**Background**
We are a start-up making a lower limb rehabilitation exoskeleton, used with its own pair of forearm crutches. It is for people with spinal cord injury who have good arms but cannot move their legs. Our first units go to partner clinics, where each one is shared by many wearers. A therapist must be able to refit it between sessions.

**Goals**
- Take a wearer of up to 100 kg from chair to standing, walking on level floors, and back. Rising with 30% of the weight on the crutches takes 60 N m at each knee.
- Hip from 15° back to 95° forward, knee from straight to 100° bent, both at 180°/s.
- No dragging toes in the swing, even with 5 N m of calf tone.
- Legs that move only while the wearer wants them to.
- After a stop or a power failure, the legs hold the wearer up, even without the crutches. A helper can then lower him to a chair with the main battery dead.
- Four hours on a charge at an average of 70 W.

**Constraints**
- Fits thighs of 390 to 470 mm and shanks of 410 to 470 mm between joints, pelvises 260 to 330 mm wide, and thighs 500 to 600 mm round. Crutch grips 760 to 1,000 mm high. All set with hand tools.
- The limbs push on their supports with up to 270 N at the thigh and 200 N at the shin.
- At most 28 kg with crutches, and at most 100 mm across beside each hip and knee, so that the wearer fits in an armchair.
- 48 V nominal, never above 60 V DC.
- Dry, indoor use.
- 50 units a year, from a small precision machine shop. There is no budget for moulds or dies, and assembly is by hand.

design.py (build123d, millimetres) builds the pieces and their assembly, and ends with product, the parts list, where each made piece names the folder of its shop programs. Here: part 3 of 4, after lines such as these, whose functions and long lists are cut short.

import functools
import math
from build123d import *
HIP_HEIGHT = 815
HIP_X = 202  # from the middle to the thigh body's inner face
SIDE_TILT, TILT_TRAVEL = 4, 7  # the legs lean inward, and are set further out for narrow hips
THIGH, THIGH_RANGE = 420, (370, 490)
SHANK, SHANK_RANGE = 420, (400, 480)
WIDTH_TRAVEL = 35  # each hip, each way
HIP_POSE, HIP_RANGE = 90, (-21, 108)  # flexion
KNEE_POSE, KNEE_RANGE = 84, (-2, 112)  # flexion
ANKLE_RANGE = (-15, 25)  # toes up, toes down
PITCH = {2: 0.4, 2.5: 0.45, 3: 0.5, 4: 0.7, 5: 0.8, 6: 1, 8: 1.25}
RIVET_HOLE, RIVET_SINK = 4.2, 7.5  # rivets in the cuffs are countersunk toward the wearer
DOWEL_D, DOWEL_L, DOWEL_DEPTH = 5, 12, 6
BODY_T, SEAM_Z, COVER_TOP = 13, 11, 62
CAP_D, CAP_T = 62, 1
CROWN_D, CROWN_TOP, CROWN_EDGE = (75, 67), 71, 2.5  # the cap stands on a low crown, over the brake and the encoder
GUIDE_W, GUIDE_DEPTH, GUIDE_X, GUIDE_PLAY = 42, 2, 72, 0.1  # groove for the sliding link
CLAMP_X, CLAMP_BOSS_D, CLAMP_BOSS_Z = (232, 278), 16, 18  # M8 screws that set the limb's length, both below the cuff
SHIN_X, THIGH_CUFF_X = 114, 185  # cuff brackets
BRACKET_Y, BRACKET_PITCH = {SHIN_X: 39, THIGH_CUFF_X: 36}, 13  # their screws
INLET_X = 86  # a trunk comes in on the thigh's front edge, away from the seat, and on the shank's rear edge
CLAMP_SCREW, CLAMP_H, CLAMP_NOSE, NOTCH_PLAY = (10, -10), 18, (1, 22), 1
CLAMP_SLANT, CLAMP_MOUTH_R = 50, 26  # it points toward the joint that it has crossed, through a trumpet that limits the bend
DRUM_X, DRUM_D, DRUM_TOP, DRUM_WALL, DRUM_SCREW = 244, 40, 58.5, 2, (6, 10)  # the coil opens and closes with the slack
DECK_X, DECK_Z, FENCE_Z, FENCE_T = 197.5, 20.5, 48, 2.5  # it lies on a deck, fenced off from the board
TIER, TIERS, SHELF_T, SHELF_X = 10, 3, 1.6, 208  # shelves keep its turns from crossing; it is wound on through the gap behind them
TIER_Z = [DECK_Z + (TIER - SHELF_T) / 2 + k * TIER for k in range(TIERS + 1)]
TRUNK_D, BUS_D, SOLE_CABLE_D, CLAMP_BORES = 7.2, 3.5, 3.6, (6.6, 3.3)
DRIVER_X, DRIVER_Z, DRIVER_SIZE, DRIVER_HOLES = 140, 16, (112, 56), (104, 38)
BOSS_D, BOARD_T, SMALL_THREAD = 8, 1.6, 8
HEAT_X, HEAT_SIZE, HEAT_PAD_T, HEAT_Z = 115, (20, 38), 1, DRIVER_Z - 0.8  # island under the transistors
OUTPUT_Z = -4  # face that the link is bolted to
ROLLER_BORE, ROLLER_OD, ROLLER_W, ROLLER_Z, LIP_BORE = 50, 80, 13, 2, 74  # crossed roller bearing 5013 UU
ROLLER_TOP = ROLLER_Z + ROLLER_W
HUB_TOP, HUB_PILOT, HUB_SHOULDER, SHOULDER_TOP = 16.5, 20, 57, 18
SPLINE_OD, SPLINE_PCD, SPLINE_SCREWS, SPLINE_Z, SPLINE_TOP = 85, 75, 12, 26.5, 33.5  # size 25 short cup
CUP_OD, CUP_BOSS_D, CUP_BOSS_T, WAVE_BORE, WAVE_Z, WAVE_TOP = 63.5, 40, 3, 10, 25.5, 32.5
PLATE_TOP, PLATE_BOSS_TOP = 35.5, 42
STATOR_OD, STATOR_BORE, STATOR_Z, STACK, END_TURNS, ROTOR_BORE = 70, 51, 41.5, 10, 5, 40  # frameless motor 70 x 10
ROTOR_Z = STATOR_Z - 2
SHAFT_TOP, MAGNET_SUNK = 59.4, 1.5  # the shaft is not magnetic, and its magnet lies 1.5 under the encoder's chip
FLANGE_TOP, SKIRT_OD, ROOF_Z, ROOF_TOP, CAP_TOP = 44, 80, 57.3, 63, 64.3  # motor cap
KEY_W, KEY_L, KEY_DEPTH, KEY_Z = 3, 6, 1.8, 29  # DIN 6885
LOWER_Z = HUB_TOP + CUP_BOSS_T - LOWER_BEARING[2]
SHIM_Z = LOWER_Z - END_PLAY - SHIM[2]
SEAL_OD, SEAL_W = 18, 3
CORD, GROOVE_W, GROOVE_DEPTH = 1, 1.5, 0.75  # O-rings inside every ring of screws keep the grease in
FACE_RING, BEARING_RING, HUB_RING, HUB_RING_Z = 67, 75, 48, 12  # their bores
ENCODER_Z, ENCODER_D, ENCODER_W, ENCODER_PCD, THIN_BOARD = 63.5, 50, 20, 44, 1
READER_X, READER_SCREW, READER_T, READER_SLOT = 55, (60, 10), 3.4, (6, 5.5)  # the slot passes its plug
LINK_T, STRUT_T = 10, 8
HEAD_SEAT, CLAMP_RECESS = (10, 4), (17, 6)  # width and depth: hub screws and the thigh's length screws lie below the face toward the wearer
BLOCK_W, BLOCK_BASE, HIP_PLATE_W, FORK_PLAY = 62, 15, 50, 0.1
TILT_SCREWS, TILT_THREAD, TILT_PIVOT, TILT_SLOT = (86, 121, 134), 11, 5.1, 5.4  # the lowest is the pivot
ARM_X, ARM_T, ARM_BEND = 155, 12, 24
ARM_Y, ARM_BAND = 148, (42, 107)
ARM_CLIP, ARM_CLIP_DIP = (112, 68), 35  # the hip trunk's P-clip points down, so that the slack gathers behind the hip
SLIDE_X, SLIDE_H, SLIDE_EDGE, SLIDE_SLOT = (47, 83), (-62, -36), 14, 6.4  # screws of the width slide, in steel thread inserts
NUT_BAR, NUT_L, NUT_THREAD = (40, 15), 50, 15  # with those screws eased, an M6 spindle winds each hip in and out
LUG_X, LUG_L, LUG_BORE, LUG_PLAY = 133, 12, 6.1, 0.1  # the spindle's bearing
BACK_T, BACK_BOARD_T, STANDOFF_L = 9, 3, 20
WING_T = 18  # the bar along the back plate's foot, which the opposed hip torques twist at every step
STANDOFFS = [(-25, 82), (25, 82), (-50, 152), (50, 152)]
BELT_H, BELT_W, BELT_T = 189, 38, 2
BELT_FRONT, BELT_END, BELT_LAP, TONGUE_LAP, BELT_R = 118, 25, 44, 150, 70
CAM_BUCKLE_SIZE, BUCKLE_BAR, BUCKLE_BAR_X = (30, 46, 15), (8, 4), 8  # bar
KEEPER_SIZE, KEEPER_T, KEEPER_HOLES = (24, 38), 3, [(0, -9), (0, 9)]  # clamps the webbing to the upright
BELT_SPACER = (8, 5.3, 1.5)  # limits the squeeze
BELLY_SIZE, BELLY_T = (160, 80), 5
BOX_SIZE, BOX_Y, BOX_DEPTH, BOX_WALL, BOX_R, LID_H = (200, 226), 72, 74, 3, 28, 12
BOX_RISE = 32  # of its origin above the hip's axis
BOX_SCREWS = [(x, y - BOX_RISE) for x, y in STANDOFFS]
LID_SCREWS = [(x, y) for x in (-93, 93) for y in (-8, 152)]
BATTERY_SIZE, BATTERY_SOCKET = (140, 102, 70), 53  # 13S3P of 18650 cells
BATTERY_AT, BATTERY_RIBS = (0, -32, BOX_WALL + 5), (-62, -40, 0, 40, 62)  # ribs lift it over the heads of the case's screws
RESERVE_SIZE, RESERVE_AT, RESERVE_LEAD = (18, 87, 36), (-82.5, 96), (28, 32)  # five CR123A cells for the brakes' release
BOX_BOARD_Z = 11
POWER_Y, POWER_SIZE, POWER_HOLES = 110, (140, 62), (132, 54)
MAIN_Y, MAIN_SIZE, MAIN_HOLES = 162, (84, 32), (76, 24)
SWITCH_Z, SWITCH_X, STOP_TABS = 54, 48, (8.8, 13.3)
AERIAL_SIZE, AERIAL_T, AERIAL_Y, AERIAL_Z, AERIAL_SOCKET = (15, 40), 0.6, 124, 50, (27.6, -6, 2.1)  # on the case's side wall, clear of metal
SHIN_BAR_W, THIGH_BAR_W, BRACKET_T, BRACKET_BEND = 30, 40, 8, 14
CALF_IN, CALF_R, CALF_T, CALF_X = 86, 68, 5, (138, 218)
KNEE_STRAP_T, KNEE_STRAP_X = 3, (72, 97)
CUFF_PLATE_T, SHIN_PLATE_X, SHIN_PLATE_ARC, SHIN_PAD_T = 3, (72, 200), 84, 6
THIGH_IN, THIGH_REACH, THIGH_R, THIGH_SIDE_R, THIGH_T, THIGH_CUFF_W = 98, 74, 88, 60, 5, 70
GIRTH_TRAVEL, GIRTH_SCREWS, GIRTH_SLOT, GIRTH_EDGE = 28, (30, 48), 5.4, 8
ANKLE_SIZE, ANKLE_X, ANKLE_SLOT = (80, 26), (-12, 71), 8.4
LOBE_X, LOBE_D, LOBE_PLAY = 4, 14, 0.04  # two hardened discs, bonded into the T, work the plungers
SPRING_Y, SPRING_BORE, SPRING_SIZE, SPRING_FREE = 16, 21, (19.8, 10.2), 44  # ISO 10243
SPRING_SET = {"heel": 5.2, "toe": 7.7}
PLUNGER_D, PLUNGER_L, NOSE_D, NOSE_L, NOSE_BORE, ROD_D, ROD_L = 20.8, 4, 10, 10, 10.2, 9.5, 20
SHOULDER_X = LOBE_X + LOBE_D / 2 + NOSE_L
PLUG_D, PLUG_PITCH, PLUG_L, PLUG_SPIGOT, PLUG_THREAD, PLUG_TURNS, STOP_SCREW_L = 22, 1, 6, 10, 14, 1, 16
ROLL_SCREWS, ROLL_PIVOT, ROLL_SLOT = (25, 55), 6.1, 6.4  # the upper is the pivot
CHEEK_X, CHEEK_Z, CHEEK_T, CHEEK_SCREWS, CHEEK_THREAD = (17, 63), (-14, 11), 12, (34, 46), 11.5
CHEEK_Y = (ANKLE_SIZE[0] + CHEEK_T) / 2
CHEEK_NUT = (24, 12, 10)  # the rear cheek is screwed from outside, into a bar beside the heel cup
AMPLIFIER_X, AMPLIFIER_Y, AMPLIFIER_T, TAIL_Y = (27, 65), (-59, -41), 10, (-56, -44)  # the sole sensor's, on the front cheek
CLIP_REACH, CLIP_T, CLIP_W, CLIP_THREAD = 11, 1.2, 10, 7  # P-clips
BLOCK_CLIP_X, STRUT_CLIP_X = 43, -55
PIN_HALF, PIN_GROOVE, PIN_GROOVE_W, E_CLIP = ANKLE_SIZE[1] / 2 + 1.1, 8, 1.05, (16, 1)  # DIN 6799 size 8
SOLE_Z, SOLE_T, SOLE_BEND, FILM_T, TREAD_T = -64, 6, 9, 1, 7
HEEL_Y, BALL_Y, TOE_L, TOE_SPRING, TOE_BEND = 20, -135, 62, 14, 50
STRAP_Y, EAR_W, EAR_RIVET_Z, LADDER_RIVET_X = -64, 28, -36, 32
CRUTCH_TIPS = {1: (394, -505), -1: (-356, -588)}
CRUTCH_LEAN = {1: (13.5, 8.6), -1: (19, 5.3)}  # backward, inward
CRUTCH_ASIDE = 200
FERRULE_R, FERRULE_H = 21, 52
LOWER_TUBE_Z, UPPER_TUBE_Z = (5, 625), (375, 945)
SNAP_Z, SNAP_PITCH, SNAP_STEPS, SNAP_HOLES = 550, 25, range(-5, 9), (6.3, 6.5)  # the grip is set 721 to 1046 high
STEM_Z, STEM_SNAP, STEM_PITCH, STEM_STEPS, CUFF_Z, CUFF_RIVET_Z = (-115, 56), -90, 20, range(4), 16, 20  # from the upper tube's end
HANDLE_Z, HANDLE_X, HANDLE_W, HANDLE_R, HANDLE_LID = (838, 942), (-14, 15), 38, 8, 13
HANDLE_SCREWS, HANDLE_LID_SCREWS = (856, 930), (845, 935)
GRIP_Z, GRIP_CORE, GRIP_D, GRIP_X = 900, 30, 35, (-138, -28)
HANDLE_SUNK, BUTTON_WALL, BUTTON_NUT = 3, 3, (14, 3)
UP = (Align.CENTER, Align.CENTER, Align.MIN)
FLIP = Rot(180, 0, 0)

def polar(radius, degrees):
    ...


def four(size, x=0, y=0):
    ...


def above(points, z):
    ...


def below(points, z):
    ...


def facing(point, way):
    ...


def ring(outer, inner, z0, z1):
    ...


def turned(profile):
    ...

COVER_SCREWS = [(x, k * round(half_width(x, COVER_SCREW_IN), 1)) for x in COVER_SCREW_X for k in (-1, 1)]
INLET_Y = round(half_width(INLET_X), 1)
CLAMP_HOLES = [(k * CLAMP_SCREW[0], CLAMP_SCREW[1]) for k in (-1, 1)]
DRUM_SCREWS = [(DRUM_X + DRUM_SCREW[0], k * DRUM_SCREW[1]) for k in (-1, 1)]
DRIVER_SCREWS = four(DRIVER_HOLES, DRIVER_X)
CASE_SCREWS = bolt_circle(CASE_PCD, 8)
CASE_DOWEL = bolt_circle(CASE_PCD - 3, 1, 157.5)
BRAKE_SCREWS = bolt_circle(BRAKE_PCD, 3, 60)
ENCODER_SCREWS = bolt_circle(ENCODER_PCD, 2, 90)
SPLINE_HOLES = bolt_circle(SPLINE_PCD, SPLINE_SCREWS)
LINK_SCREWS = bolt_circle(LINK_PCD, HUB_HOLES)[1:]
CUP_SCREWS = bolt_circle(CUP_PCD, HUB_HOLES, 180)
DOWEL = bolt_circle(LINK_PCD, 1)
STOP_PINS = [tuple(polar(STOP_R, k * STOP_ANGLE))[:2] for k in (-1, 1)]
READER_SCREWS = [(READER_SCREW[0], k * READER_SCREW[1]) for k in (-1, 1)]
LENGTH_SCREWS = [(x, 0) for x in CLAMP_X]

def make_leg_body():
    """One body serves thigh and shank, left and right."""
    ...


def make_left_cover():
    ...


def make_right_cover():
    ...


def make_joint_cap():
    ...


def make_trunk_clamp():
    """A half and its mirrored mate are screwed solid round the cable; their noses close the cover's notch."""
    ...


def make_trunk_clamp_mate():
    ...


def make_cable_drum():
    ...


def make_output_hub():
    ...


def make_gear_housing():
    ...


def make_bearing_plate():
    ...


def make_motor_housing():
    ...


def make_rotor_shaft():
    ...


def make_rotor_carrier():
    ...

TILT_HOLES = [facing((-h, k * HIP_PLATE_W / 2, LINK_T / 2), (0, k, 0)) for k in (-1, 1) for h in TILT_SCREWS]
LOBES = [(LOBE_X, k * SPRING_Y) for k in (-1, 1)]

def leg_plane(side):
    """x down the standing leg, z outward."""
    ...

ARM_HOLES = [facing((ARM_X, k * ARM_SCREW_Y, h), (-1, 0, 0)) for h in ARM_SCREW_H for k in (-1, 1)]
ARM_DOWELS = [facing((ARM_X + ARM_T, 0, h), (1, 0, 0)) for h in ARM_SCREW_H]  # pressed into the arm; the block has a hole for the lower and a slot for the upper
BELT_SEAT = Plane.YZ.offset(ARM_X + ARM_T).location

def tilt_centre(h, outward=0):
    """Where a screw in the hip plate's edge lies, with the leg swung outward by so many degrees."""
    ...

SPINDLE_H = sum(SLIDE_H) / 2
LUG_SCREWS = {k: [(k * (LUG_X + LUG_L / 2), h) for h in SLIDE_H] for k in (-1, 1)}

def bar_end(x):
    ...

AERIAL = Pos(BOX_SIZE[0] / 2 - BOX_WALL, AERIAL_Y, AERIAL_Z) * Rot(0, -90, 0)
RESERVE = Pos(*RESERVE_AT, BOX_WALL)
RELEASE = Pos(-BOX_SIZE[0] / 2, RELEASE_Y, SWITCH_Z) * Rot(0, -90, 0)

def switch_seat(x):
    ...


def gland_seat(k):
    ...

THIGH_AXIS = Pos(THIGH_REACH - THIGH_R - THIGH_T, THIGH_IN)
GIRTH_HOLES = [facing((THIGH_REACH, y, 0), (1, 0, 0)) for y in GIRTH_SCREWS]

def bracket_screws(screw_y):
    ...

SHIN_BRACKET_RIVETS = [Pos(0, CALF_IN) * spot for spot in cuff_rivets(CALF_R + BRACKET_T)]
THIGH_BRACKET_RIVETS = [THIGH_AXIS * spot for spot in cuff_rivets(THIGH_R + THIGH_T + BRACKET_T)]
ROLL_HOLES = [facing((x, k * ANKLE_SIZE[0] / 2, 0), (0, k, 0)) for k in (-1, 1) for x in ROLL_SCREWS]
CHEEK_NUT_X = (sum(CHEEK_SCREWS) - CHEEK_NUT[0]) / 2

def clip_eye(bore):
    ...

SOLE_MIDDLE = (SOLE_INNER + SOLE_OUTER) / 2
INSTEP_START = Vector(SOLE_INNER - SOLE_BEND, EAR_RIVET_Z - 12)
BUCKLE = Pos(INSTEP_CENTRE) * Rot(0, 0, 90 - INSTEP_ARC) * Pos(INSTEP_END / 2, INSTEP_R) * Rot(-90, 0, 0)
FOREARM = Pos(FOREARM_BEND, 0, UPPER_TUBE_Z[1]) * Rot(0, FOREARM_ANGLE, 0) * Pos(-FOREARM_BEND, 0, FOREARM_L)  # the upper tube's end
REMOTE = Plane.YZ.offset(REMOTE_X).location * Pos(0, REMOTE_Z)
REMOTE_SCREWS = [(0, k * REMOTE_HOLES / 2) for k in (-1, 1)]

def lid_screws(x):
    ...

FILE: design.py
def nut(bore, flats, height):
    with BuildPart() as piece:
        with BuildSketch():
            RegularPolygon(flats / 2, 6, major_radius=False)
            Circle(bore / 2, mode=Mode.SUBTRACT)
        extrude(amount=height)
    return piece.part


def pin(d, length):
    with BuildPart() as piece:
        Cylinder(d / 2, length, align=UP)
        chamfer(piece.edges().filter_by(GeomType.CIRCLE), min(d, length) / 10)
    return piece.part


def rivet(grip, sunk=False):
    head = [(0, -grip), (RIVET_SINK, -grip), (4, RIVET_SINK / 2 - 2 - grip)] if sunk else [(0, -grip - 2.2), (7, -grip - 2.2, 1.8), (7, -grip), (4, -grip)]
    with BuildPart() as piece:
        revolve(turned([*head, (4, 0), (7, 0), (7, 2.2, 1.8), (0, 2.2)]), Axis.Z)
    return piece.part


def heat_set_insert(size, length):
    with BuildPart() as insert:
        ring(size + 1, size, -length, 0)
    return insert.part


# ---------------------------------------------------------------- where each copy sits, what carries it, and when it goes in

SIDES = {1: "left", -1: "right"}
PELVIS = Pos(0, 0, HIP_HEIGHT)
BACK = PELVIS * Plane((0, ARM_Y + ARM_T, 0), (-1, 0, 0), (0, 1, 0)).location
BOX = BACK * Pos(0, BOX_RISE, BACK_T)
IN = (0, 0, -1)

places, bodies, order = {}, {"pelvis": []}, []
joins, joints, stops, couples, drives, followers, springs, harnesses = [], [], [], [], [], [], [], []


def hip_frame(side):
    return PELVIS * Pos(side * HIP_X, 0, 0) * leg_plane(side)


def thigh_frame(side):
    return hip_frame(side) * Rot(0, 0, -side * HIP_POSE)


def knee_frame(side):
    return thigh_frame(side) * Pos(THIGH, 0, GUIDE_DEPTH - OUTPUT_Z)


def shank_frame(side):
    return knee_frame(side) * Rot(0, 0, side * KNEE_POSE)


def ankle_frame(side):
    return shank_frame(side) * Pos(SHANK, 0, GUIDE_DEPTH - STRUT_T / 2)


def foot_frame(side):
    return ankle_frame(side) * leg_plane(side).inverse()


def half_turn(side):
    return Rot(0, 0, 90 - 90 * side)


def crutch_frame(side):
    back, inward = CRUTCH_LEAN[side]
    return Pos(*CRUTCH_TIPS[side], FERRULE_R) * Rot(-back, -side * inward, 0) * half_turn(side)


def turned_over(side):
    return Rot(90 - 90 * side, 0, 0)


def point(frame, *at):
    return [round(v, 3) for v in (frame * Pos(*at)).position]


def direction(frame, *way):
    return [round(v, 6) for v in (frame * Pos(*way)).position - frame.position]


def put(steps, piece, body, frame, spots=None, way=(0, 0, 1), travel=45):
    """One step of the assembly: a copy at the frame, or one at each of its spots. way is in the piece's own axes."""
    names = []
    for spot in spots or [Pos()]:
        places.setdefault(piece, []).append(frame * spot)
        names.append(f"{piece}-{len(places[piece])}")
    bodies.setdefault(body, []).extend(names)
    steps.append({"put": list(names), **({"from": direction(places[piece][-1], *way), "travel": travel} if steps else {})})
    return names if spots else names[0]


def put_unit(steps, parts, frame, **how):
    """The parts of one bought unit, {piece: body}, in one step."""
    names = [put(steps, piece, body, frame, **how) for piece, body in parts.items()]
    del steps[len(steps) - len(names) + 1:]
    steps[-1]["put"] = names
    return names


def put_group(steps, name, inner, frame, way=(0, 0, 1), travel=60):
    steps += [{"group": name, "steps": inner}, {"put": ["@" + name], "from": direction(frame, *way), "travel": travel}]


def join(how, host, *others):
    joins.extend([other, host, how] for other in others)


def joint(name, kind, on, moves, frame, axis, limits=None, **more):
    joints.append({"name": name, "type": kind, "on": on, "moves": moves, "at": point(frame, 0, 0, 0), "axis": direction(frame, *axis), **({"range": list(limits)} if limits else {}), **more})


def build_drive(name, frame, out_frame, housing, output):
    """A leg body with its drive. The housing turns with the limb; the hub stays with the link above it."""
    steps, rotor, got = [], name + " rotor", {"frame": frame, "housing": housing}
    body = got["body"] = put(steps, "Leg body", housing, frame)
    got["pins"] = put(steps, "Stop pin", housing, frame, below(STOP_PINS, BODY_T))
    join("press", body, *got["pins"], *put(steps, "Dowel", housing, frame, above(CASE_DOWEL, BODY_T - DOWEL_DEPTH)))
    put_unit(steps, {"Joint bearing outer ring": housing, "Joint bearing seals": housing, "Joint bearing inner ring": output}, frame * Pos(0, 0, ROLLER_Z))
    sealed = []
    hub = put(sealed, "Output hub", output, out_frame)
    put(sealed, "Hub O-ring", output, out_frame * Pos(0, 0, HUB_RING_Z), way=IN)
    put_group(steps, name + " hub", sealed, frame)
    join("glue", hub, put(steps, "Joint encoder ring", output, out_frame, way=IN))
    join("press", hub, *put(steps, "Dowel", output, out_frame, below(DOWEL, OUTPUT_Z + DOWEL_DEPTH)))
    got["reader"] = put(steps, "Joint encoder reader", housing, frame, way=IN)
    put(steps, "Button screw M3x8", housing, frame, below(READER_SCREWS, -READER_T))
    put(steps, "Bearing shim", output, out_frame * Pos(0, 0, SHIM_Z))
    cup = put(steps, "Flexspline", output, out_frame)
    put(steps, "Cap screw M5x10", output, out_frame, above(CUP_SCREWS, HUB_TOP + CUP_BOSS_T))
    put(steps, "Bearing O-ring", housing, frame * Pos(0, 0, ROLLER_TOP + GROOVE_DEPTH / 2))
    put(steps, "Gear housing", housing, frame)
    put(steps, "Face O-ring", housing, frame * Pos(0, 0, SPLINE_Z - GROOVE_DEPTH / 2))
    put(steps, "Circular spline", housing, frame)
    put(steps, "Face O-ring", housing, frame * Pos(0, 0, SPLINE_TOP + GROOVE_DEPTH / 2))

    # The rotor is built aside, so that no press works through balls: each ring is backed by a sleeve, and the shaft stands on the anvil.
    spindle = []
    plate = put(spindle, "Bearing plate", housing, frame)
    upper = put_unit(spindle, {"Upper bearing outer ring": housing, "Upper bearing inner ring": rotor}, frame * Pos(0, 0, SPLINE_TOP), way=IN)
    shaft = put(spindle, "Rotor shaft", rotor, frame, way=IN)
    join("press", plate, upper[0], put(spindle, "Shaft seal", housing, frame * Pos(0, 0, PLATE_BOSS_TOP - SEAL_W)))
    carrier = put(spindle, "Rotor carrier", rotor, frame)
    put(spindle, "Shaft key", rotor, frame * Pos(WAVE_BORE / 2 - KEY_DEPTH, 0, KEY_Z) * Rot(0, 90, 0))
    wave = put(spindle, "Wave generator", rotor, frame, way=IN)
    join("snap", shaft, put(spindle, "Circlip", rotor, frame * Pos(0, 0, WAVE_Z - 1), way=IN))
    lower = put_unit(spindle, {"Lower bearing outer ring": output, "Lower bearing inner ring": rotor}, frame * Pos(0, 0, LOWER_Z), way=IN)
    join("press", shaft, carrier, lower[1], upper[1])
    magnets = put(spindle, "Motor rotor", rotor, frame * Pos(0, 0, ROTOR_Z))
    join("glue", carrier, magnets)
    join("glue", shaft, put(spindle, "Encoder magnet", rotor, frame * Pos(0, 0, SHAFT_TOP - MAGNET_SUNK)))
    put_group(steps, name + " spindle", spindle, frame)
    put(steps, "Cap screw M3x16", housing, frame, above(SPLINE_HOLES, PLATE_TOP))

    wound, braked = [], []
    motor_housing = put(wound, "Motor housing", housing, frame)
    stator, got["windings"] = put_unit(wound, {"Motor stator": housing, "Motor windings": housing}, frame * Pos(0, 0, STATOR_Z))
    join("glue", motor_housing, stator)
    put_group(steps, name + " stator", wound, frame)
    put(braked, "Motor cap", housing, frame)
    got["brake"], _ = put_unit(braked, {"Brake body": housing, "Brake disc": rotor}, frame, way=IN)
    put(braked, "Brake screw", housing, frame, above(BRAKE_SCREWS, ROOF_TOP))
    put_group(steps, name + " brake", braked, frame)
    put(steps, "Cap screw M4x40", housing, frame, above(CASE_SCREWS, FLANGE_TOP))
    got["encoder"] = put(steps, "Encoder board", housing, frame * Pos(0, 0, ENCODER_Z))
    put(steps, "Cap screw M2x5", housing, frame, above(ENCODER_SCREWS, ENCODER_Z + THIN_BOARD))

    join("glue", body, put(steps, "Thermal pad", housing, frame * Pos(HEAT_X, 0, HEAT_Z)))
    got["driver"] = put(steps, "Driver board", housing, frame * Pos(DRIVER_X, 0, DRIVER_Z))
    got["last"] = put(steps, "Button screw M3x8", housing, frame, above(DRIVER_SCREWS, DRIVER_Z + BOARD_T))[-1]
    put_group(order, name + " drive", steps, frame)

    # 0.75 N m x 100 x 70% = 52 N m at 3500 rpm / 100 = 210 degrees a second; the reducer's 110 N m limits the peak
    # without current the brake holds 1.1 N m x 100 = 110 N m, 1.8 times the 60 of rising; with a warm gear's 17% of loss, 133 N m,
    # 1.5 times the 86 of a wearer who lets go of the crutches; cold it slips at 157 N m, under the reducer's momentary 184
    drives.append({"joint": name, "by": [stator, magnets], "rated": 52, "peak": 110, "speed": 210, "brake": True})
    # the flexspline turns against the rotor, so the housing turns with it
    couples.append({"follows": rotor, "drive": name, "ratio": 100, "between": [wave, cup], "unit": True})
    return got

def hinge_drive(name, drive, output, link, sense, pose, limits):
    joint(name, "hinge", output, drive["housing"], drive["frame"] * Pos(0, 0, ROLLER_Z + ROLLER_W / 2), (0, 0, sense), [v - pose for v in limits])
    joint(name + " rotor", "hinge", drive["housing"], name + " rotor", drive["frame"] * Pos(0, 0, PLATE_TOP), (0, 0, sense))
    stops.extend({"joint": name, "at": v - pose, "between": [stop, link]} for v, stop in zip(limits, drive["pins"][::sense]))


def telescope(name, drive, link, slider, thick, fastener, length, limits):
    frame, face = drive["frame"], GUIDE_DEPTH - thick
    washers = put(order, "Washer M8", drive["housing"], frame, below(LENGTH_SCREWS, face))
    screws = put(order, fastener, drive["housing"], frame, below(LENGTH_SCREWS, face - 1.6))
    joint(name, "slide", drive["housing"], slider, frame * Pos(CLAMP_X[0], 0, 0), (1, 0, 0), [v - length for v in limits], holds_by=[washers[0], link])
    stops.extend({"joint": name, "at": v - length, "between": [stop, link]} for v, stop in zip(limits, screws[::-1]))


def fit_clip(steps, piece, body, seat, bore):
    """Gives the hold that the clip is to a cable."""
    clip = put(steps, piece, body, seat, travel=20)
    put(steps, "Button screw M4x8", body, seat * Pos(0, 0, 2 * CLIP_T), travel=20)
    return {"by": clip, "at": point(seat * clip_eye(bore), 0, 0, 0), "along": direction(seat, 0, 1, 0)}


def build_foot(side):
    word, ankle, sole, steps, lobed = SIDES[side], ankle_frame(side), foot_frame(side), [], []
    fork, foot, slider, hand, half = word + " ankle block", word + " foot", word + " shank slider", word.title(), ANKLE_SIZE[1] / 2
    block = put(steps, "Ankle block", fork, ankle)
    join("press", block, *[put(steps, "Ankle bush", fork, ankle * spot) for spot in (Pos(0, 0, half), Pos(0, 0, -half) * FLIP)])
    strut = put(lobed, "Shank strut", slider, ankle * turned_over(side) * Pos(0, 0, -STRUT_T / 2))
    lobes = put(lobed, "Cam lobe", slider, ankle * turned_over(side), above(LOBES, -STRUT_T / 2))
    join("glue", strut, *lobes)
    put_group(steps, word + " strut", lobed, ankle, (-1, 0, 0))
    axle = put(steps, "Ankle pin", slider, ankle)
    join("press", strut, axle)
    join("snap", axle, put(steps, "E-clip", slider, ankle * Pos(0, 0, -PIN_HALF - (PIN_GROOVE_W + E_CLIP[1]) / 2), way=(-1, 0, 0), travel=15))
    joint(word + " ankle", "hinge", slider, fork, ankle, (0, 0, side), ANKLE_RANGE)
    stops.extend({"joint": word + " ankle", "at": v, "between": [block, strut]} for v in ANKLE_RANGE)
    for end, lobe, (_, y), limit in zip(("toe", "heel"), lobes, LOBES, ANKLE_RANGE):
        body, preload, stop = (f"{word} {end} {part}" for part in ("plunger", "preload", "stop"))
        shoulder, length = ankle * Pos(SHOULDER_X, side * y, 0) * Rot(0, -90, 0), SPRING_FREE - SPRING_SET[end]
        seat, stroke = shoulder * Pos(0, 0, -PLUNGER_L - length), round(Vector(LOBE_X, y).dot(polar(1, limit)) - LOBE_X + 0.2, 1)
        plunger = put(steps, "Plunger", body, shoulder, way=IN, travel=70)
        coil = put(steps, end.title() + " spring", fork, seat, way=IN, travel=55)
        put(steps, "Spring plug", preload, seat, way=IN)
        screw = put(steps, "Ankle stop screw", stop, shoulder * Pos(0, 0, -PLUNGER_L - ROD_L - stroke - STOP_SCREW_L) * FLIP)
        joint(body, "slide", fork, body, shoulder, (0, 0, 1), (-stroke, 0))
        joint(preload, "screw", fork, preload, seat * Pos(0, 0, -PLUG_L / 2), (0, 0, 1), (-360 * PLUG_TURNS, 360 * PLUG_TURNS), pitch=PLUG_PITCH)
        joint(stop, "screw", preload, stop, seat, (0, 0, 1), (0, round(360 * stroke / PITCH[6])), pitch=PITCH[6])
        stops.extend({"joint": body, "at": v, "between": [plunger, other]} for v, other in ((0, block), (-stroke, screw)))
        followers.append({"joint": body, "between": [plunger, lobe], "toward": 1})
        springs.append({"copy": coil, "from": [preload, point(seat, 0, 0, 0)], "to": [body, point(seat, 0, 0, length)]})

    shoe = []
    plate = put(shoe, hand + " foot plate", foot, sole)
    join("weld", plate, put(shoe, "Heel cup", foot, sole * Pos(side * SOLE_MIDDLE, HEEL_Y, SOLE_Z)))
    across = sole * Plane((0, STRAP_Y, 0), (side, 0, 0), (0, -side, 0)).location
    strap = put(shoe, "Instep strap", foot, across, way=(0, 1, 0))
    put(shoe, "Rivet 4x8", foot, across * facing((INSTEP_START.X - SOLE_T, EAR_RIVET_Z, 0), (-1, 0, 0)))
    join("sew", strap, put(shoe, "Instep pad", foot, across, way=(0.7, -0.7, 0), travel=15))
    put(shoe, "Ratchet buckle", foot, across * BUCKLE)
    put(shoe, "Rivet 4x4", foot, across * BUCKLE * Pos(0, 0, 2))
    put(shoe, "Ladder strap", foot, across)
    shoe[-1] = {"put": shoe[-1]["put"], "in_place": "threaded"}
    put(shoe, "Rivet 4x8", foot, ankle * Pos(LADDER_RIVET_X, side * STRAP_Y, CHEEK_Z[0]))

    # the cheeks are clamped on the block first, and the plate's clearance holes then take up their spacing
    for piece, y, holes in zip(("Front cheek", "Rear cheek")[::side], (-CHEEK_Y, CHEEK_Y), (ROLL_HOLES[:2], ROLL_HOLES[2:])):
        cheek = put(steps, piece, foot, ankle * Plane.XZ.offset(-y - CHEEK_T / 2).location, way=(0, -1, 0))
        washers = put(steps, "Washer M6", fork, ankle, [spot * Pos(0, 0, CHEEK_T) for spot in holes])
        screws = put(steps, "Button screw M6x25", fork, ankle, [spot * Pos(0, 0, CHEEK_T + 1.6) for spot in holes])
    joint(word + " sole roll", "hinge", fork, foot, ankle * Pos(ROLL_SCREWS[0], 0, 0), (0, 1, 0), (0, TILT_TRAVEL), holds_by=[washers[1], cheek])
    stops.extend({"joint": word + " sole roll", "at": v, "between": [screws[1], cheek]} for v in (0, TILT_TRAVEL))
    put_group(steps, word + " shoe", shoe, ankle, IN)
    front, rear = ([(x, k * side * CHEEK_Y) for x in CHEEK_SCREWS] for k in (-1, 1))
    put(steps, "Button screw M6x16", foot, ankle, below(front, CHEEK_Z[0] - SOLE_T))
    steps[-1] = {"put": steps[-1]["put"], "path": [direction(ankle, 0, 0, -40), direction(ankle, -200, side * 60, 0)]}  # down behind the strap
    put(steps, "Cheek nut", foot, ankle * Pos(CHEEK_NUT_X, side * CHEEK_Y, CHEEK_Z[0] - SOLE_T - CHEEK_NUT[2] / 2), way=(0, side, 0))
    put(steps, "Button screw M6x40", foot, ankle, above(rear, CHEEK_Z[1]))
    sensor = put(steps, hand + " sole sensor", foot, sole, way=IN)
    tread = put(steps, hand + " tread", foot, sole, way=IN)
    join("glue", sensor, plate, tread)
    put(steps, "Cap screw M3x16", foot, ankle, above(front, CHEEK_Z[1] + AMPLIFIER_T))
    clips = [fit_clip(steps, "Cable clip", body, ankle * seat, CLAMP_BORES[1])
             for body, seat in ((fork, Pos(BLOCK_CLIP_X, 0, half) * Rot(0, 0, 180)), (slider, Pos(STRUT_CLIP_X, 0, STRUT_T / 2) * Rot(0, 0, side * 90)))]
    put_group(order, word + " lower leg", steps, ankle, (1, 0, 0), 200)
    return {"strut": strut, "sensor": sensor, "plate": plate, "clips": clips}


def build_back():
    got = {"plate": put(order, "Back plate", "pelvis", BACK)}
    case = got["case"] = put(order, "Back case", "pelvis", BOX)
    join("press", case, *put(order, "Insert M3", "pelvis", BOX, above(LID_SCREWS, BOX_DEPTH)))  # melted in
    put(order, "Large washer M5", "pelvis", BOX, above(BOX_SCREWS, BOX_WALL), travel=80)
    put(order, "Button screw M5x20", "pelvis", BOX, above(BOX_SCREWS, BOX_WALL + 1), travel=90)
    put(order, "Standoff", "pelvis", BACK, below(STANDOFFS, 0))
    for key, y, holes in (("power", POWER_Y, POWER_HOLES), ("main", MAIN_Y, MAIN_HOLES)):
        got[key] = put(order, key.title() + " board", "pelvis", BOX * Pos(0, y, BOX_BOARD_Z), travel=80)
        put(order, "Tapping screw 2.9x9.5", "pelvis", BOX, above(four(holes, 0, y), BOX_BOARD_Z + BOARD_T), travel=80)
    inside = Pos(0, 0, -BOX_WALL) * FLIP
    for side in SIDES:
        got[side] = put(order, "Cable gland", "pelvis", BOX * gland_seat(-side))
        put(order, "Cable gland nut", "pelvis", BOX * gland_seat(-side) * inside, travel=10)
    got["reserve"] = put(order, "Reserve battery", "pelvis", BOX * RESERVE, travel=80)
    seat = BOX * switch_seat(0)
    put_unit(order, {"Stop button body": "pelvis", "Stop button head": "pelvis"}, seat)
    put(order, "Stop button nut", "pelvis", seat * inside, travel=15)
    got["stop"] = put(order, "Stop button contacts", "pelvis", seat, way=IN, travel=15)
    for key, piece, seat in (("switch", "Power button", switch_seat(SWITCH_X)), ("charge", "Charging socket", switch_seat(-SWITCH_X)), ("release", "Release button", RELEASE)):
        got[key] = put(order, piece, "pelvis", BOX * seat)
        put(order, piece + " nut", "pelvis", BOX * seat * inside, travel=35)
    got["aerial"] = put(order, "Aerial", "pelvis", BOX * AERIAL, travel=20)
    join("glue", case, got["aerial"])
    got["battery"] = put(order, "Battery", "pelvis", BOX * Pos(*BATTERY_AT), travel=80)
    return got


def build_leg(side, back):
    word, hip = SIDES[side], hip_frame(side)
    frame, hanger, thigh, slider, shank = (f"{word} {part}" for part in ("hip frame", "hip link", "thigh", "thigh slider", "shank"))
    threaded, slide = [], [(-side * x, h) for x in SLIDE_X for h in SLIDE_H]
    arm = put(threaded, word.title() + " pelvic arm", frame, PELVIS)
    put(threaded, "Thread insert", frame, BACK, above(slide, -ARM_T))
    join("press", arm, *put(threaded, "Dowel", frame, PELVIS * half_turn(side) * Pos(-DOWEL_DEPTH, 0, 0), ARM_DOWELS))
    put_group(order, word + " arm", threaded, PELVIS, (0, -1, 0))
    bar, spindle = BACK * Pos(0, SPINDLE_H, WING_T + NUT_BAR[1] / 2) * half_turn(-side), word + " width spindle"
    runner = put(order, "Width nut", frame, bar * Pos((sum(SLIDE_X) - NUT_L) / 2, 0))
    put(order, "Washer M6", frame, BACK, above(slide, WING_T + NUT_BAR[1]))
    screws = put(order, "Width screw", frame, BACK, above(slide, WING_T + NUT_BAR[1] + 1.6))
    winder = []
    put(winder, "Spindle lug", "pelvis", bar * Pos(LUG_X, 0))
    lead = put(winder, "Width spindle", spindle, bar * bar_end(LUG_X + LUG_L), travel=110)
    put(winder, "Lock nut M6", spindle, bar * bar_end(LUG_X - LUG_PLAY) * FLIP, travel=100)
    put_group(order, spindle, winder, bar, (1, 0, 0), 110)
    put(order, "Button screw M5x30", "pelvis", BACK, below(LUG_SCREWS[-side], 0))
    joint(spindle, "hinge", "pelvis", spindle, bar * Pos(LUG_X + LUG_L / 2, 0), (1, 0, 0), [k * WIDTH_TRAVEL / PITCH[6] * 360 for k in (-1, 1)])
    joint(word + " hip width", "slide", "pelvis", frame, BACK * Pos(*slide[0]), (-side, 0, 0), (-WIDTH_TRAVEL, WIDTH_TRAVEL), holds_by=[runner, back["plate"]])
    couples.append({"follows": word + " hip width", "drive": spindle, "ratio": -PITCH[6] / 360, "between": [runner, lead]})
    stops.extend({"joint": word + " hip width", "at": k * WIDTH_TRAVEL, "between": [stop, back["plate"]]} for k, stop in ((-1, screws[0]), (1, screws[-1])))
    seat = PELVIS * half_turn(side)
    block = put(order, "Hip block", frame, seat, way=(1, 0, 0))
    put(order, "Arm screw", frame, seat, ARM_HOLES)
    seat, cheek = hip * Pos(0, 0, OUTPUT_Z - LINK_T), (BLOCK_W - HIP_PLATE_W) / 2
    plate = put(order, word.title() + " hip plate", hanger, seat)
    for edge in (TILT_HOLES[:3], TILT_HOLES[3:]):
        washers = put(order, "Washer M5", hanger, seat, [spot * Pos(0, 0, cheek) for spot in edge])
        screws = put(order, "Tilt screw", hanger, seat, [spot * Pos(0, 0, cheek + 1) for spot in edge])
    joint(word + " side tilt", "hinge", frame, hanger, PELVIS * half_turn(side) * Pos(tilt_centre(TILT_SCREWS[0])), (0, -1, 0), (0, TILT_TRAVEL), holds_by=[washers[2], block])
    stops.extend({"joint": word + " side tilt", "at": v, "between": [screws[2], block]} for v in (0, TILT_TRAVEL))
    join("glue", arm, put(order, word.title() + " arm pad", frame, PELVIS, way=(-side * 0.3, -1, 0), travel=30))

    upper = build_drive(word + " hip", thigh_frame(side), hip, thigh, hanger)
    put(order, "Button screw M5x16", hanger, hip, below(LINK_SCREWS, OUTPUT_Z - LINK_T + HEAD_SEAT[1]))
    hinge_drive(word + " hip", upper, hanger, plate, -side, HIP_POSE, HIP_RANGE)
    link = put(order, word.title() + " thigh link", slider, knee_frame(side) * Pos(0, 0, OUTPUT_Z - LINK_T), way=IN)
    telescope(word + " thigh length", upper, link, slider, LINK_T - CLAMP_RECESS[1], "Thigh length screw", THIGH, THIGH_RANGE)

    lower = build_drive(word + " knee", shank_frame(side), knee_frame(side), shank, slider)
    put(order, "Button screw M5x16", slider, knee_frame(side), below(LINK_SCREWS, OUTPUT_Z - LINK_T + HEAD_SEAT[1]))
    hinge_drive(word + " knee", lower, slider, link, side, KNEE_POSE, KNEE_RANGE)
    foot = build_foot(side)
    telescope(word + " shank length", lower, foot["strut"], word + " shank slider", STRUT_T, "Length screw", SHANK, SHANK_RANGE)

    # the finished trunks are laid into the clamps' lower halves, and the upper halves close on them
    upper["edge"], lower["edge"], clamps = -side, side, []
    clip = fit_clip(order, "Trunk clip", frame, PELVIS * Plane((side * (ARM_X + ARM_T), *ARM_CLIP), (0, 0, 1), (side, 0, 0)).location * Rot(0, 0, side * ARM_CLIP_DIP), CLAMP_BORES[0])
    for drive in (upper, lower):
        drive["drum"] = put(order, "Cable drum", drive["housing"], drive["frame"])
        put(order, "Cap screw M3x16", drive["housing"], drive["frame"], above(DRUM_SCREWS, DECK_Z + DRUM_WALL), travel=60)
        seat = drive["frame"] * Pos(INLET_X, drive["edge"] * INLET_Y, BODY_T + CLAMP_H / 2) * half_turn(drive["edge"])
        over, under = ("Trunk clamp", "Trunk clamp mate")[::drive["edge"]]
        last = put(order, under, drive["housing"], seat)
        clamps.append((drive, over, seat))
    for drive, over, seat in clamps:
        drive["inlet"] = put(order, over, drive["housing"], seat * Rot(0, 180, 0), way=IN)
        put(order, "Cap screw M3x25", drive["housing"], seat, above(CLAMP_HOLES, CLAMP_H / 2))
    return {"hip": upper, "knee": lower, "foot": foot, "clip": clip, "last": last}


def close_housing(name, drive):
    steps, frame, body = [], drive["frame"], drive["housing"]
    cover = put(steps, SIDES[drive["edge"]].title() + " cover", body, frame)
    join("press", cover, *put(steps, "Insert M3", body, frame, below(COVER_SCREWS, BODY_T)))  # melted in
    join("glue", cover, put(steps, "Joint cap", body, frame * Pos(0, 0, CROWN_TOP - CAP_T)))
    put_group(order, name + " cover", steps, frame)
    put(order, "Cover screw", body, frame, below(COVER_SCREWS, 0), travel=60)


def cuff_seat(frame, x, toward):
    return frame * Plane((x, 0, 0), (0, toward, 0), (-toward, 0, 0)).location


def fit_cuffs(side):
    word, steps = SIDES[side], []
    thigh, body, seat = word + " thigh", word + " thigh shell", cuff_seat(thigh_frame(side), THIGH_CUFF_X, side)
    axis = seat * THIGH_AXIS
    put(order, "Bracket foot", thigh, seat, way=(0, 1, 0))
    put(order, "Button screw M5x20", thigh, seat, bracket_screws(BRACKET_Y[THIGH_CUFF_X]), travel=25)
    bracket = put(steps, "Thigh bracket", body, seat)
    cuff = put(steps, "Thigh cuff", body, axis, way=(-1, 0, 0), travel=60)
    plate = put(steps, "Thigh plate", body, axis, travel=80)
    for spot in THIGH_BRACKET_RIVETS:
        put(steps, "Rivet 4x16", body, seat * spot)
    join("glue", plate, put(steps, "Thigh pad", body, axis, way=(-1, 0, 0), travel=30))
    join("sew", cuff, put(steps, "Thigh tab", body, axis, travel=80))  # the tab's other end hooks on
    put_group(order, word + " thigh cuff", steps, seat, (0, 0, -side), 80)
    washers = put(order, "Washer M5", thigh, seat * Pos(BRACKET_T, 0), GIRTH_HOLES)
    screws = put(order, "Button screw M5x16", thigh, seat * Pos(BRACKET_T + 1, 0), GIRTH_HOLES)
    joint(word + " thigh girth", "slide", thigh, body, seat * Pos(THIGH_REACH, GIRTH_SCREWS[1]), (0, 1, 0), (0, GIRTH_TRAVEL), holds_by=[washers[0], bracket])
    stops.extend({"joint": word + " thigh girth", "at": v, "between": [stop, bracket]} for v, stop in zip((GIRTH_TRAVEL, 0), screws))

    body, seat, steps = word + " shank", cuff_seat(shank_frame(side), SHIN_X, -side), []
    plate_axis, strap_axis, cuff_axis = (cuff_seat(shank_frame(side), sum(x) / 2, -side) * Pos(0, CALF_IN) for x in (SHIN_PLATE_X, KNEE_STRAP_X, CALF_X))
    plate = put(steps, "Shin plate", body, plate_axis)
    put(steps, "Shin bracket", body, seat, way=(1, 0, 0))
    for spot in SHIN_BRACKET_RIVETS:
        put(steps, "Rivet 4x11", body, seat * spot)
    pad = put(steps, "Shin pad", body, plate_axis, way=(-1, 0, 0))
    strap = put(steps, "Knee strap", body, strap_axis, way=(0, 0, -side))
    cuff = put(steps, "Calf cuff", body, cuff_axis, way=(0, 0, side), travel=90)
    stay = put(steps, "Cuff stay", body, plate_axis, travel=150)
    join("glue", plate, pad, strap, cuff)
    join("sew", strap, stay, put(steps, "Knee tab", body, strap_axis, way=(0, 0, -side)))  # the tab's other end hooks on
    join("sew", cuff, stay, put(steps, "Calf tab", body, cuff_axis, way=(0, 0, side), travel=90))  # the tab's other end hooks on
    put_group(order, word + " shin cuff", steps, seat, (1, 0, 0), 180)
    put(order, "Button screw M5x20", body, seat, bracket_screws(BRACKET_Y[SHIN_X]), travel=25)


def fit_torso():
    steps, top = [], BOX * Pos(0, 0, BOX_DEPTH)
    lid = put(steps, "Back lid", "pelvis", top)
    join("glue", lid, put(steps, "Battery pad", "pelvis", top * Pos(0, BATTERY_AT[1] + BATTERY_SIZE[1] / 2, LID_H - BOX_WALL) * FLIP))
    put_group(order, "lid", steps, top)
    put(order, "Button screw M3x10", "pelvis", top, above(LID_SCREWS, 4))

    front = BACK * Pos(0, 0, -STANDOFF_L - BACK_BOARD_T) * Rot(0, 180, 0)
    board = put(order, "Back board", "pelvis", front)
    put(order, "Button screw M5x12", "pelvis", front, above(STANDOFFS, 0))
    join("glue", board, put(order, "Back cushion", "pelvis", front), put(order, "Cushion cover", "pelvis", front))

    level, sewn = PELVIS * Pos(0, 0, BELT_H), []
    buckle = put(sewn, "Cam buckle", "left hip frame", level * Pos(-BELT_LAP - BUCKLE_BAR_X, -BELT_FRONT - BELT_T) * Rot(90, 0, 0))
    belt = put(sewn, "Waist belt", "left hip frame", level)
    sewn[-1] = {"put": [belt], "in_place": "threaded"}
    join("sew", belt, put(sewn, "Belly pad", "left hip frame", level * Pos(0, -BELT_FRONT, (BELT_W - BELLY_SIZE[1]) / 2) * Rot(-90, 0, 0)))
    put_group(order, "belt", sewn, level, (1, 0, 0))
    for side, word in SIDES.items():
        body, seat = word + " hip frame", level * Rot(0, 90 - 90 * side, 0)
        if side < 0:
            put(order, "Belt tongue", body, seat, way=(1, 0, 0), travel=240)
        put(order, "Belt spacer", body, seat * BELT_SEAT, above(KEEPER_HOLES, 0))
        put(order, "Belt keeper", body, seat * BELT_SEAT * Pos(0, 0, BELT_SPACER[2]))
        put(order, "Button screw M5x12", body, seat * BELT_SEAT, above(KEEPER_HOLES, BELT_SPACER[2] + KEEPER_T))


def build_crutch(side):
    body, frame, steps = SIDES[side] + " crutch", crutch_frame(side), []
    tube = put(steps, "Upper tube", body, frame)
    handle = put(steps, "Crutch handle", body, frame, way=IN, travel=600)
    put(steps, "Lock nut M4", body, frame, [Pos(0, 5 - HANDLE_W / 2, z) * Rot(90, 0, 0) for z in HANDLE_SCREWS])
    put(steps, "Handle screw", body, frame, [facing((0, HANDLE_W / 2 - HANDLE_SUNK, z), (0, 1, 0)) for z in HANDLE_SCREWS])
    seat = frame * Pos(GRIP_X[0], 0, GRIP_Z) * Rot(0, -90, 0)
    put(steps, "Thumb button nut", body, seat * Pos(0, 0, -BUTTON_WALL) * FLIP, way=(-1, 0, 0))
    button = put(steps, "Thumb button", body, seat)
    join("glue", handle, put(steps, "Grip", body, frame * facing((GRIP_X[1], 0, GRIP_Z), (-1, 0, 0)), travel=120))
    board = put(steps, "Remote board", body, frame * REMOTE)
    put(steps, "Tapping screw 2.2x6.5", body, frame * REMOTE, above(REMOTE_SCREWS, THIN_BOARD))
    put(steps, "Handle lid", body, frame, way=(1, 0, 0))
    put(steps, "Tapping screw 2.9x13", body, frame, lid_screws(HANDLE_X[1] + 5))
    join("glue", tube, *[put(steps, "Tube collar", body, frame * spot, way=IN) for spot in (Pos(0, 0, UPPER_TUBE_Z[0]), FOREARM * FLIP)])

    leg, stem = [], []
    lower = put(leg, "Lower tube", body, frame)
    join("snap", lower, put(leg, "Snap button", body, frame * Pos(0, 0, SNAP_Z) * Rot(0, 0, 90), travel=120))
    join("press", lower, put(leg, "Ferrule", body, frame, way=IN, travel=60))
    put_group(steps, body + " leg", leg, frame, IN, 140)
    upper = put(stem, "Cuff stem", body, frame * FOREARM)
    join("snap", upper, put(stem, "Snap button", body, frame * FOREARM * Pos(0, 0, STEM_SNAP) * Rot(0, 0, 90) * FLIP, travel=80))
    put(stem, "Forearm cuff", body, frame * FOREARM * Pos(0, 0, CUFF_Z))
    put(stem, "Rivet 4x27", body, frame * FOREARM * facing((0, 13.5, CUFF_Z + CUFF_RIVET_Z), (0, 1, 0)))
    put_group(steps, body + " stem", stem, frame * FOREARM, travel=90)
    put_group(order, body, steps, Pos(), (side, 0, 0), CRUTCH_ASIDE)
    joint(body, "slide", "pelvis", body, Pos(point(frame, 0, 0, GRIP_Z)), (side, 0, 0), (0, CRUTCH_ASIDE), loose=True)
    return {"frame": frame, "button": button, "board": board}


back = build_back()
legs = {side: build_leg(side, back) for side in SIDES}
for side, leg in legs.items():
    for name in ("hip", "knee"):
        close_housing(f"{SIDES[side]} {name}", leg[name])
for side in SIDES:
    fit_cuffs(side)
fit_torso()
crutches = {side: build_crutch(side) for side in SIDES}


# ---------------------------------------------------------------- wiring
# Rails
#   48 V pack, 30 A: battery, XT60, main fuse on the power board; the charging socket joins it through 4 A and a diode.
#   48 V motor rail, 15 A a leg: a DC relay for each leg with the timed and fused precharge across it, then the leg's fuse, hip trunk, hip driver, knee trunk, knee driver.
#   12 V logic, 0.5 A: power button and converter on the power board; to the main board, and through the trunks' bus cables.
#   12 V gates and brake, and 3.3 V, 0.5 A each: converters on every driver board. 3 V, 30 mA: a CR2032 in each crutch.
#   15 V release, 2 A: reserve battery, fuse on the power board, release button, a wire in each trunk.
# Loads
#   Motor, 7.2 A, 15 A peak: the bridge of its driver board, by the motor lead to J5. Its winding's thermistor: to J9.
#   Brake, 0.4 A to lift and a quarter of that power to stay lifted: its lead to the driver's J10.
#   Motor encoder and joint encoder: their leads to the driver's J6 and J7. Sole sensor: its cable to the knee driver's J8.
#   Stop button: one contact drops the relays; the other drops RUN, without which no driver feeds its gates or its brake.
#     So do the power button, a flat pack and the main board's watchdog: all four brakes close, and the wearer stays up.
#     A latch keeps it so until the gait computer arms it anew.
#   Release button, the helper's: while it is held, and the drives are off, each driver lifts its brake from the reserve and shorts its
#     motor's windings. The joints then give at some 15 degrees a second under his weight, and he is let down on a chair; let go, they lock.
#   Thumb button, the wearer's own stop: the legs move only while it is held. Its lead goes to the remote board, and the radio
#     to the main board's aerial. There are no fans.

LINK = (("+12V", "orange", 0.2), ("CAN_H", "yellow", 0.05), ("CAN_L", "green", 0.05), ("GND", "black", 0.2),
        ("ENABLE", "white", 0.01), ("STOP_SENSE", "blue", 0.01), ("BAT_SENSE", "violet", 0.01))
# Two twisted pairs. The logic returns by the motor's ground wire; the screen is grounded where it starts, and carries no current.
BUS = (("+12V", "brown", 0.2), ("RUN", "white", 0.02), ("CAN_H", "yellow", 0.05), ("CAN_L", "green", 0.05), ("GND>SCREEN", "black", 0))


def socket(board, ref, **more):
    return {"board": board, "ref": ref, **more}


def terminal(copy, by, frame, at, out, row=(1, 0, 0), **more):
    return {"on": copy, "by": by, "at": point(frame, *at), "out": direction(frame, *out), "row": direction(frame, *row), **more}


def harness(name, after, ends, runs, **more):
    harnesses.append({"name": name, "after": after, "ends": ends, "runs": runs, **more})


def pin_to_pin(a, b, size, cores):
    return [[net, f"{a}.{k}", f"{b}.{k}", f"{size} {colour}", amps] for k, (net, colour, amps) in enumerate(cores, 1)]


def encoder_wires(select):
    return pin_to_pin("sensor", "driver", "AWG28 PTFE", (("+3V3", "red", 0.03), ("SCK", "yellow", 0.01), ("MISO", "green", 0.01), (select, "white", 0.01), ("GND", "black", 0.03)))


def wire_drive(name, drive):
    frame, board, after = drive["frame"], drive["driver"], drive["last"]
    harness(name + " motor lead", after, {"motor": terminal(drive["windings"], "lead", frame, (29, -12, 57.5), (1, 0, 0), (0, -1, 0), pitch=2.2), "driver": socket(board, "J5")},
            [["motor", 70, point(frame, 48, -11, 56), point(frame, 58, -6, 42), point(frame, 61, -1, 25), "driver"]],
            wires=pin_to_pin("motor", "driver", "AWG18 PTFE", (("U", "yellow", 7.2), ("V", "green", 7.2), ("W", "blue", 7.2))))
    harness(name + " thermistor lead", after, {"motor": terminal(drive["windings"], "lead", frame, (28, -18, 57), (1, 0, 0), (0, -1, 0), pitch=1), "driver": socket(board, "J9")},
            [["motor", 85, point(frame, 50, -19, 55), point(frame, 74, -15, 49), point(frame, 87, -12, 39), "driver"]],
            wires=pin_to_pin("motor", "driver", "AWG28 PTFE", (("WINDING", "white", 0.001), ("GND", "black", 0.001))))
    harness(name + " motor encoder lead", after, {"sensor": socket(drive["encoder"], "J1"), "driver": socket(board, "J6")},
            [["sensor", 126, point(frame, 20, 0, 64), point(frame, 34, -2, 58), point(frame, 50, -1, 57), point(frame, 70, 5, 56), point(frame, 92, 21, 44), "driver"]], wires=encoder_wires("CS_MOTOR"))
    harness(name + " joint encoder lead", after, {"sensor": terminal(drive["reader"], "lead", frame, (READER_X, 0, 0), (0, 0, 1), (0, 1, 0), pitch=0.8), "driver": socket(board, "J7")},
            [["sensor", 85, point(frame, READER_X, 0, 11), point(frame, 57, -10, 17), point(frame, 72, -16, 17), point(frame, 86, -21, 26), point(frame, 94, -23, 33), "driver"]], wires=encoder_wires("CS_JOINT"))
    harness(name + " brake lead", after, {"brake": terminal(drive["brake"], "lead", frame, (17.7, 7, 57.8), (1, 0, 0), (0, 1, 0), pitch=1.2), "driver": socket(board, "J10")},
            [["brake", 95, point(frame, 48, 10, 56), point(frame, 74, 12, 50), point(frame, 88, 12, 39), "driver"]],
            wires=pin_to_pin("brake", "driver", "AWG26 PTFE", (("BRAKE_12V", "red", 0.4), ("BRAKE", "black", 0.4))))


def inlet_hold(drive):
    way = polar(1, 90 + CLAMP_SLANT)
    return {"by": drive["inlet"], "at": point(drive["frame"], INLET_X, drive["edge"] * (INLET_Y + CLAMP_SCREW[1]), BODY_T + CLAMP_H / 2), "along": direction(drive["frame"], way.X, drive["edge"] * way.Y, 0)}


def beside(drive, *points):
    """In a housing's frame, with y toward the edge that has the clamps."""
    return [point(drive["frame"], x, drive["edge"] * y, z) for x, y, z in points]


def coil(drive, d, radius, tiers):
    """A cable's tie on the drum, and its way from there. It steps down to the next of its tiers in the half turn that has no shelves."""
    tie = {"tie": drive["drum"], "at": beside(drive, (DRUM_X, (DRUM_D + d + 1) / 2, TIER_Z[-1]))[0], "along": direction(drive["frame"], 1, 0, 0)}
    x, heights = DRUM_X + (DRUM_D + d) / 2 + 3 - radius, [TIER_Z[k] for k in (TIERS, *tiers)]
    way = [polar(radius, 90 - a) + (x, 0, high + (low - high) * min(a / 180, 1)) for high, low in zip(heights, heights[1:]) for a in range(45, 361, 45)]
    return tie, beside(drive, *way[1:])


def trunk(name, after, source, grips, inside, loop, drive):
    """Motor supply, bus and brake release, from a board's sockets through a grip and a free loop to the next drive."""
    frame, (board, power, bus) = drive["frame"], source
    first = board == back["power"]
    threaded = {"fitted_in_place": True} if first else {}  # the gland goes on before these plugs, and stays on the cable
    ends = {"power": socket(board, power, **threaded), "bus": socket(board, bus, **threaded), "power in": socket(drive["driver"], "J1"), "bus in": socket(drive["driver"], "J3")}
    plus, amps, lifting = (f"LEG_{power}>+48V", 14, 0.8) if first else ("+48V", 7, 0.4)
    harness(name, after, ends,
            [["grip", *inside[0], "power"], ["grip", *inside[1], "bus"], {"via": ["grip", *loop, "inlet"], "cover": "braid"},
             ["inlet", 40, "fork"], ["fork", 62, *beside(drive, (129, 6, 48), (142, 1, 52)), "power in"], ["fork", 70, *beside(drive, (131, 10, 43), (149, 5, 41)), "bus in"]],
            holds={**grips, "inlet": inlet_hold(drive), "fork": {"at": beside(drive, (113, 16, 33))[0], "along": direction(frame, 0.8, -0.36 * drive["edge"], 0.48)}},
            wires=pin_to_pin("power", "power in", "AWG16 silicone", (("GND", "black", amps), (plus, "red", amps))) + [["RELEASE", "bus.6", "bus in.6", "AWG26 flex violet", lifting]],
            cables=[{"kind": "2x2x0.08 screened twisted pair robot cable", "d": BUS_D, "from": "bus", "to": "bus in",
                     "cores": [[net, str(k), str(k), colour, amps] for k, (net, colour, amps) in enumerate(BUS, 1)]}])


def wire_leg(side, leg):
    word, hip, knee, gland = SIDES[side].title(), leg["hip"], leg["knee"], BOX * gland_seat(-side)
    wire_drive(word + " hip", hip)
    wire_drive(word + " knee", knee)
    # The hip trunk is clipped to the pelvic arm and lies over the hip's head. The knee trunk runs straight from the thigh's tail to behind
    # the knee's head, and the sole cable flat on strut and ankle block; the slack of both is inside the covers.
    trunk(word + " hip trunk", leg["last"], (back["power"], *{1: ("J2", "J7"), -1: ("J3", "J8")}[side]),
          {"grip": {"by": back[side], "at": point(gland, 0, 0, 5), "along": direction(gland, 0, 0, 1)}, "clip": leg["clip"]},
          ([75, point(BOX, -side * 66, 86, 51), point(BOX, -side * 53, 96, 45)], [75, point(BOX, -side * 72, 88, 48), point(BOX, -side * 61, 101, 38)]),
          [185, point(PELVIS, side * 165, 190, 110), "clip", 357, *beside(hip, (-85, 52, -22), (-52, 68, 4), (0, 88, 18), (50, 72, 22))], hip)
    tie, way = coil(hip, TRUNK_D, 34, (2, 1, 0))
    trunk(word + " knee trunk", leg["last"], (hip["driver"], "J2", "J4"), {"grip": tie},
          ([81, *beside(hip, (216, 24, 55), (194, 13, 55))], [84, *beside(hip, (219, 20, 54), (200, 8, 52))]),
          [850, *way, *beside(hip, (264, 18, 25), (290, -10, 25), (326, -48, 23))], knee)
    ankle, (low, high), (tie, way) = ankle_frame(side), leg["foot"]["clips"], coil(knee, SOLE_CABLE_D, 29, (1, 0))
    harness(word + " sole cable", leg["last"],
            {"sole": terminal(leg["foot"]["sensor"], "lead", ankle, (BLOCK_CLIP_X - CLIP_REACH, side * AMPLIFIER_Y[1], CHEEK_Z[1] + AMPLIFIER_T / 2), (0, side, 0)), "driver": socket(knee["driver"], "J8")},
            [["sole", 42, "block", 108, point(ankle, 5, side * 24, 18), "strut", 490, *beside(knee, (294, 0, 23), (264, 18, 23)), *way[::-1], "drum"], ["drum", 104, point(knee["frame"], 204, -6, 54), "driver"]],
            holds={"block": low, "strut": high, "drum": tie},
            cables=[{"kind": "4x0.08 grey robot cable", "d": SOLE_CABLE_D, "from": "sole", "to": "driver",
                     "cores": [[net, str(k), str(k), colour, 0.01] for k, (net, colour) in enumerate((("+3V3", "red"), ("HEEL", "white"), ("TOE", "yellow"), ("GND", "black")), 1)]}])

def wire_back():
    board, after, stop, switch, charge = back["power"], back["battery"], *(BOX * switch_seat(x) for x in (0, SWITCH_X, -SWITCH_X))
    harness("Battery lead", after, {"pack": terminal(back["battery"], "XT60", BOX, (0, BATTERY_AT[1] + BATTERY_SIZE[1] + 2, BATTERY_AT[2] + BATTERY_SOCKET), (0, 1, 0)), "board": socket(board, "J1")},
            [["pack", 50, point(BOX, 0, 108, 60), "board"]], wires=pin_to_pin("pack", "board", "AWG12 silicone", (("GND", "black", 28), ("PACK", "red", 28))))
    harness("Main board link", after, {"power": socket(board, "J9"), "main": socket(back["main"], "J1")}, [["power", 45, point(BOX, -26, 142, 36), "main"]],
            wires=pin_to_pin("power", "main", "AWG26 silicone", LINK))
    radio = BOX * Pos(0, MAIN_Y, BOX_BOARD_Z + BOARD_T)
    harness("Aerial lead", after, {"aerial": terminal(back["aerial"], "lead", BOX * AERIAL, (0, 0, AERIAL_T), (0, 0, 1)),
                                   "radio": terminal(back["main"], "U.FL", radio, AERIAL_SOCKET, (0, 0, 1), (0, 1, 0), exit=direction(BOX, 1, 0, 0))},
            [["aerial", 100, point(BOX, 66, 146, 26), "radio"]], cables=[{"kind": "coax", "d": 1.13, "from": "aerial", "to": "radio", "amps": 0.05}])
    tabs = [point(stop, x, y, -34) for x, y in four(STOP_TABS)]
    harness("Stop button lead", after, {"stop": terminal(back["stop"], "solder", stop, (0, 0, -34), IN, pins=dict(zip("1234", tabs))), "board": socket(board, "J5")},
            [["stop", 45, point(BOX, 4, 137, 46), "board"]],
            wires=pin_to_pin("stop", "board", "AWG26 silicone", (("COIL", "yellow", 0.15), ("+12V", "orange", 0.15), ("RUN", "white", 0.04), ("ARMED", "grey", 0.04))))
    harness("Power button lead", after, {"button": terminal(back["switch"], "solder", switch, (0, 0, -33), IN, pitch=8), "board": socket(board, "J4")},
            [["button", 55, point(BOX, 50, 130, 47), "board"]], wires=pin_to_pin("button", "board", "AWG24", (("ON_IN", "red", 0.2), ("ON", "brown", 0.2))))
    harness("Reserve lead", after, {"pack": terminal(back["reserve"], "lead", BOX * RESERVE, (RESERVE_SIZE[0] / 2, *RESERVE_LEAD), (1, 0, 0), (0, 1, 0), pitch=2), "board": socket(board, "J10")},
            [["pack", 26, "board"]], wires=pin_to_pin("pack", "board", "AWG24", (("RESERVE", "red", 1.6), ("GND", "black", 1.6))))
    harness("Release button lead", after, {"button": terminal(back["release"], "solder", BOX * RELEASE, (0, 0, -33), IN, pitch=8), "board": socket(board, "J11")},
            [["button", 42, "board"]], wires=pin_to_pin("button", "board", "AWG24", (("RESERVE_FUSED", "red", 1.6), ("RELEASE", "violet", 1.6))))
    harness("Charging lead", after, {"socket": terminal(back["charge"], "solder", charge, (0, 0, -15), IN, pitch=6), "board": socket(board, "J6")},
            [["socket", 55, point(BOX, -48, 141, 50), "board"]], wires=pin_to_pin("socket", "board", "AWG20", (("GND", "black", 3), ("CHARGE", "red", 3))))


def wire_crutch(side, crutch):
    frame = crutch["frame"]
    way = [point(frame, *tuple(polar(radius, angle))[:2], GRIP_Z) for radius, angle in ((24, 178), (15, 140), (15, 100), (15, 60))]
    harness(SIDES[side].title() + " thumb button lead", crutch["board"],
            {"button": terminal(crutch["button"], "lead", frame, (GRIP_X[0] + 23, 0, GRIP_Z), (1, 0, 0), (0, 0, 1), pitch=6), "board": socket(crutch["board"], "J1")},
            [["button", 150, *way, "board"]], wires=pin_to_pin("button", "board", "AWG28 PTFE", (("BUTTON", "white", 0.01), ("GND", "black", 0.01))))


wire_back()
for side in SIDES:
    wire_leg(side, legs[side])
    wire_crutch(side, crutches[side])

# ---------------------------------------------------------------- product

RED, GREY = "#8e151b paint", "#6b625e plastic"
ROLLER = "crossed roller bearing 50 x 80 x 13 UU, sealed on both sides, split outer ring, 20.9 kN"
REDUCER = "strain wave reducer, short cup component set 25, 100 to 1, 75 N m average, 110 N m peak"
MOTOR = "frameless brushless motor 70 x 10 with flying leads, 48 V, 7.2 A, 0.75 N m, 3500 rpm"
ENCODER = "flat absolute magnetic encoder, steel ring 64 x 50 x 6 and reader with lead, 18 bit, SPI"
STOP_BUTTON = "emergency stop switch M16 with solder tabs, twist release, 2 NC, 3 A"
POWER_BUTTON = "latching push switch M16 with two solder tabs, 60 V 3 A"
RELEASE_BUTTON = "momentary push switch M16 with two solder tabs, 60 V 3 A"
CHARGER = "panel charging socket M12, 2 shrouded contacts, 60 V 5 A"
GLAND = "cable gland M16 x 1.5 with lock nut, nylon, for 4.5 to 10 mm"
THUMB_BUTTON = "momentary push switch 12 mm with nut and flying leads, 2 A"
BINDING = "ratchet buckle with 20 mm ladder strap"
BRAKE = "spring-applied twin-disc holding brake 38 x 16 for a 14 square, with flying leads, 1.1 N m, 12 V 0.4 A"
DIE_SPRING = "die spring ISO 10243, heavy load, hole 20, rod 10, free length 44, 112 N/mm, 13.2 mm of travel"


def copies(piece, shape):
    return [place * shape for place in places[piece]]


def made(folder, material, finish):
    return {"folder": folder, "material": material, "finish": finish}


def unit(name, material, finish, grams, **more):
    return {"bought": name, "material": material, "finish": finish, "grams": grams, **more}


def thread(male, d, pitch, z0, z1):
    return [{"male": male, "d": d, "pitch": pitch, "from": [0, 0, z0], "to": [0, 0, z1]}]


def stance(seconds, left, right):
    """Hip flexion, knee flexion and ankle angle of each leg."""
    poses = {"hip": HIP_POSE, "knee": KNEE_POSE, "ankle": 0}
    return {"move": {f"{word} {name}": angle - poses[name] for word, leg in (("left", left), ("right", right)) for name, angle in zip(poses, leg)}, "seconds": seconds}


SEATED, RISING, STANDING = (HIP_POSE, KNEE_POSE, 0), (100, 104, -4), (0, 0, 0)
SWING, HEEL_STRIKE, PUSH_OFF = (35, 60, -5), (24, 4, 6), (-14, 4, -12)

if __name__ == "__main__":
    assembly = Compound(children=[
        *copies("Leg body", make_leg_body()),  # Leg body
        *copies("Left cover", make_left_cover()),  # Left cover
        *copies("Right cover", make_right_cover()),  # Right cover
        *copies("Joint cap", make_joint_cap()),  # Joint cap
        *copies("Trunk clamp", make_trunk_clamp()),  # Trunk clamp
        *copies("Trunk clamp mate", make_trunk_clamp_mate()),  # Trunk clamp mate
        *copies("Cable drum", make_cable_drum()),  # Cable drum
        *copies("Output hub", make_output_hub()),  # Output hub
        *copies("Gear housing", make_gear_housing()),  # Gear housing
        *copies("Bearing plate", make_bearing_plate()),  # Bearing plate
        *copies("Motor housing", make_motor_housing()),  # Motor housing
        *copies("Rotor shaft", make_rotor_shaft()),  # Rotor shaft
        *copies("Rotor carrier", make_rotor_carrier()),  # Rotor carrier
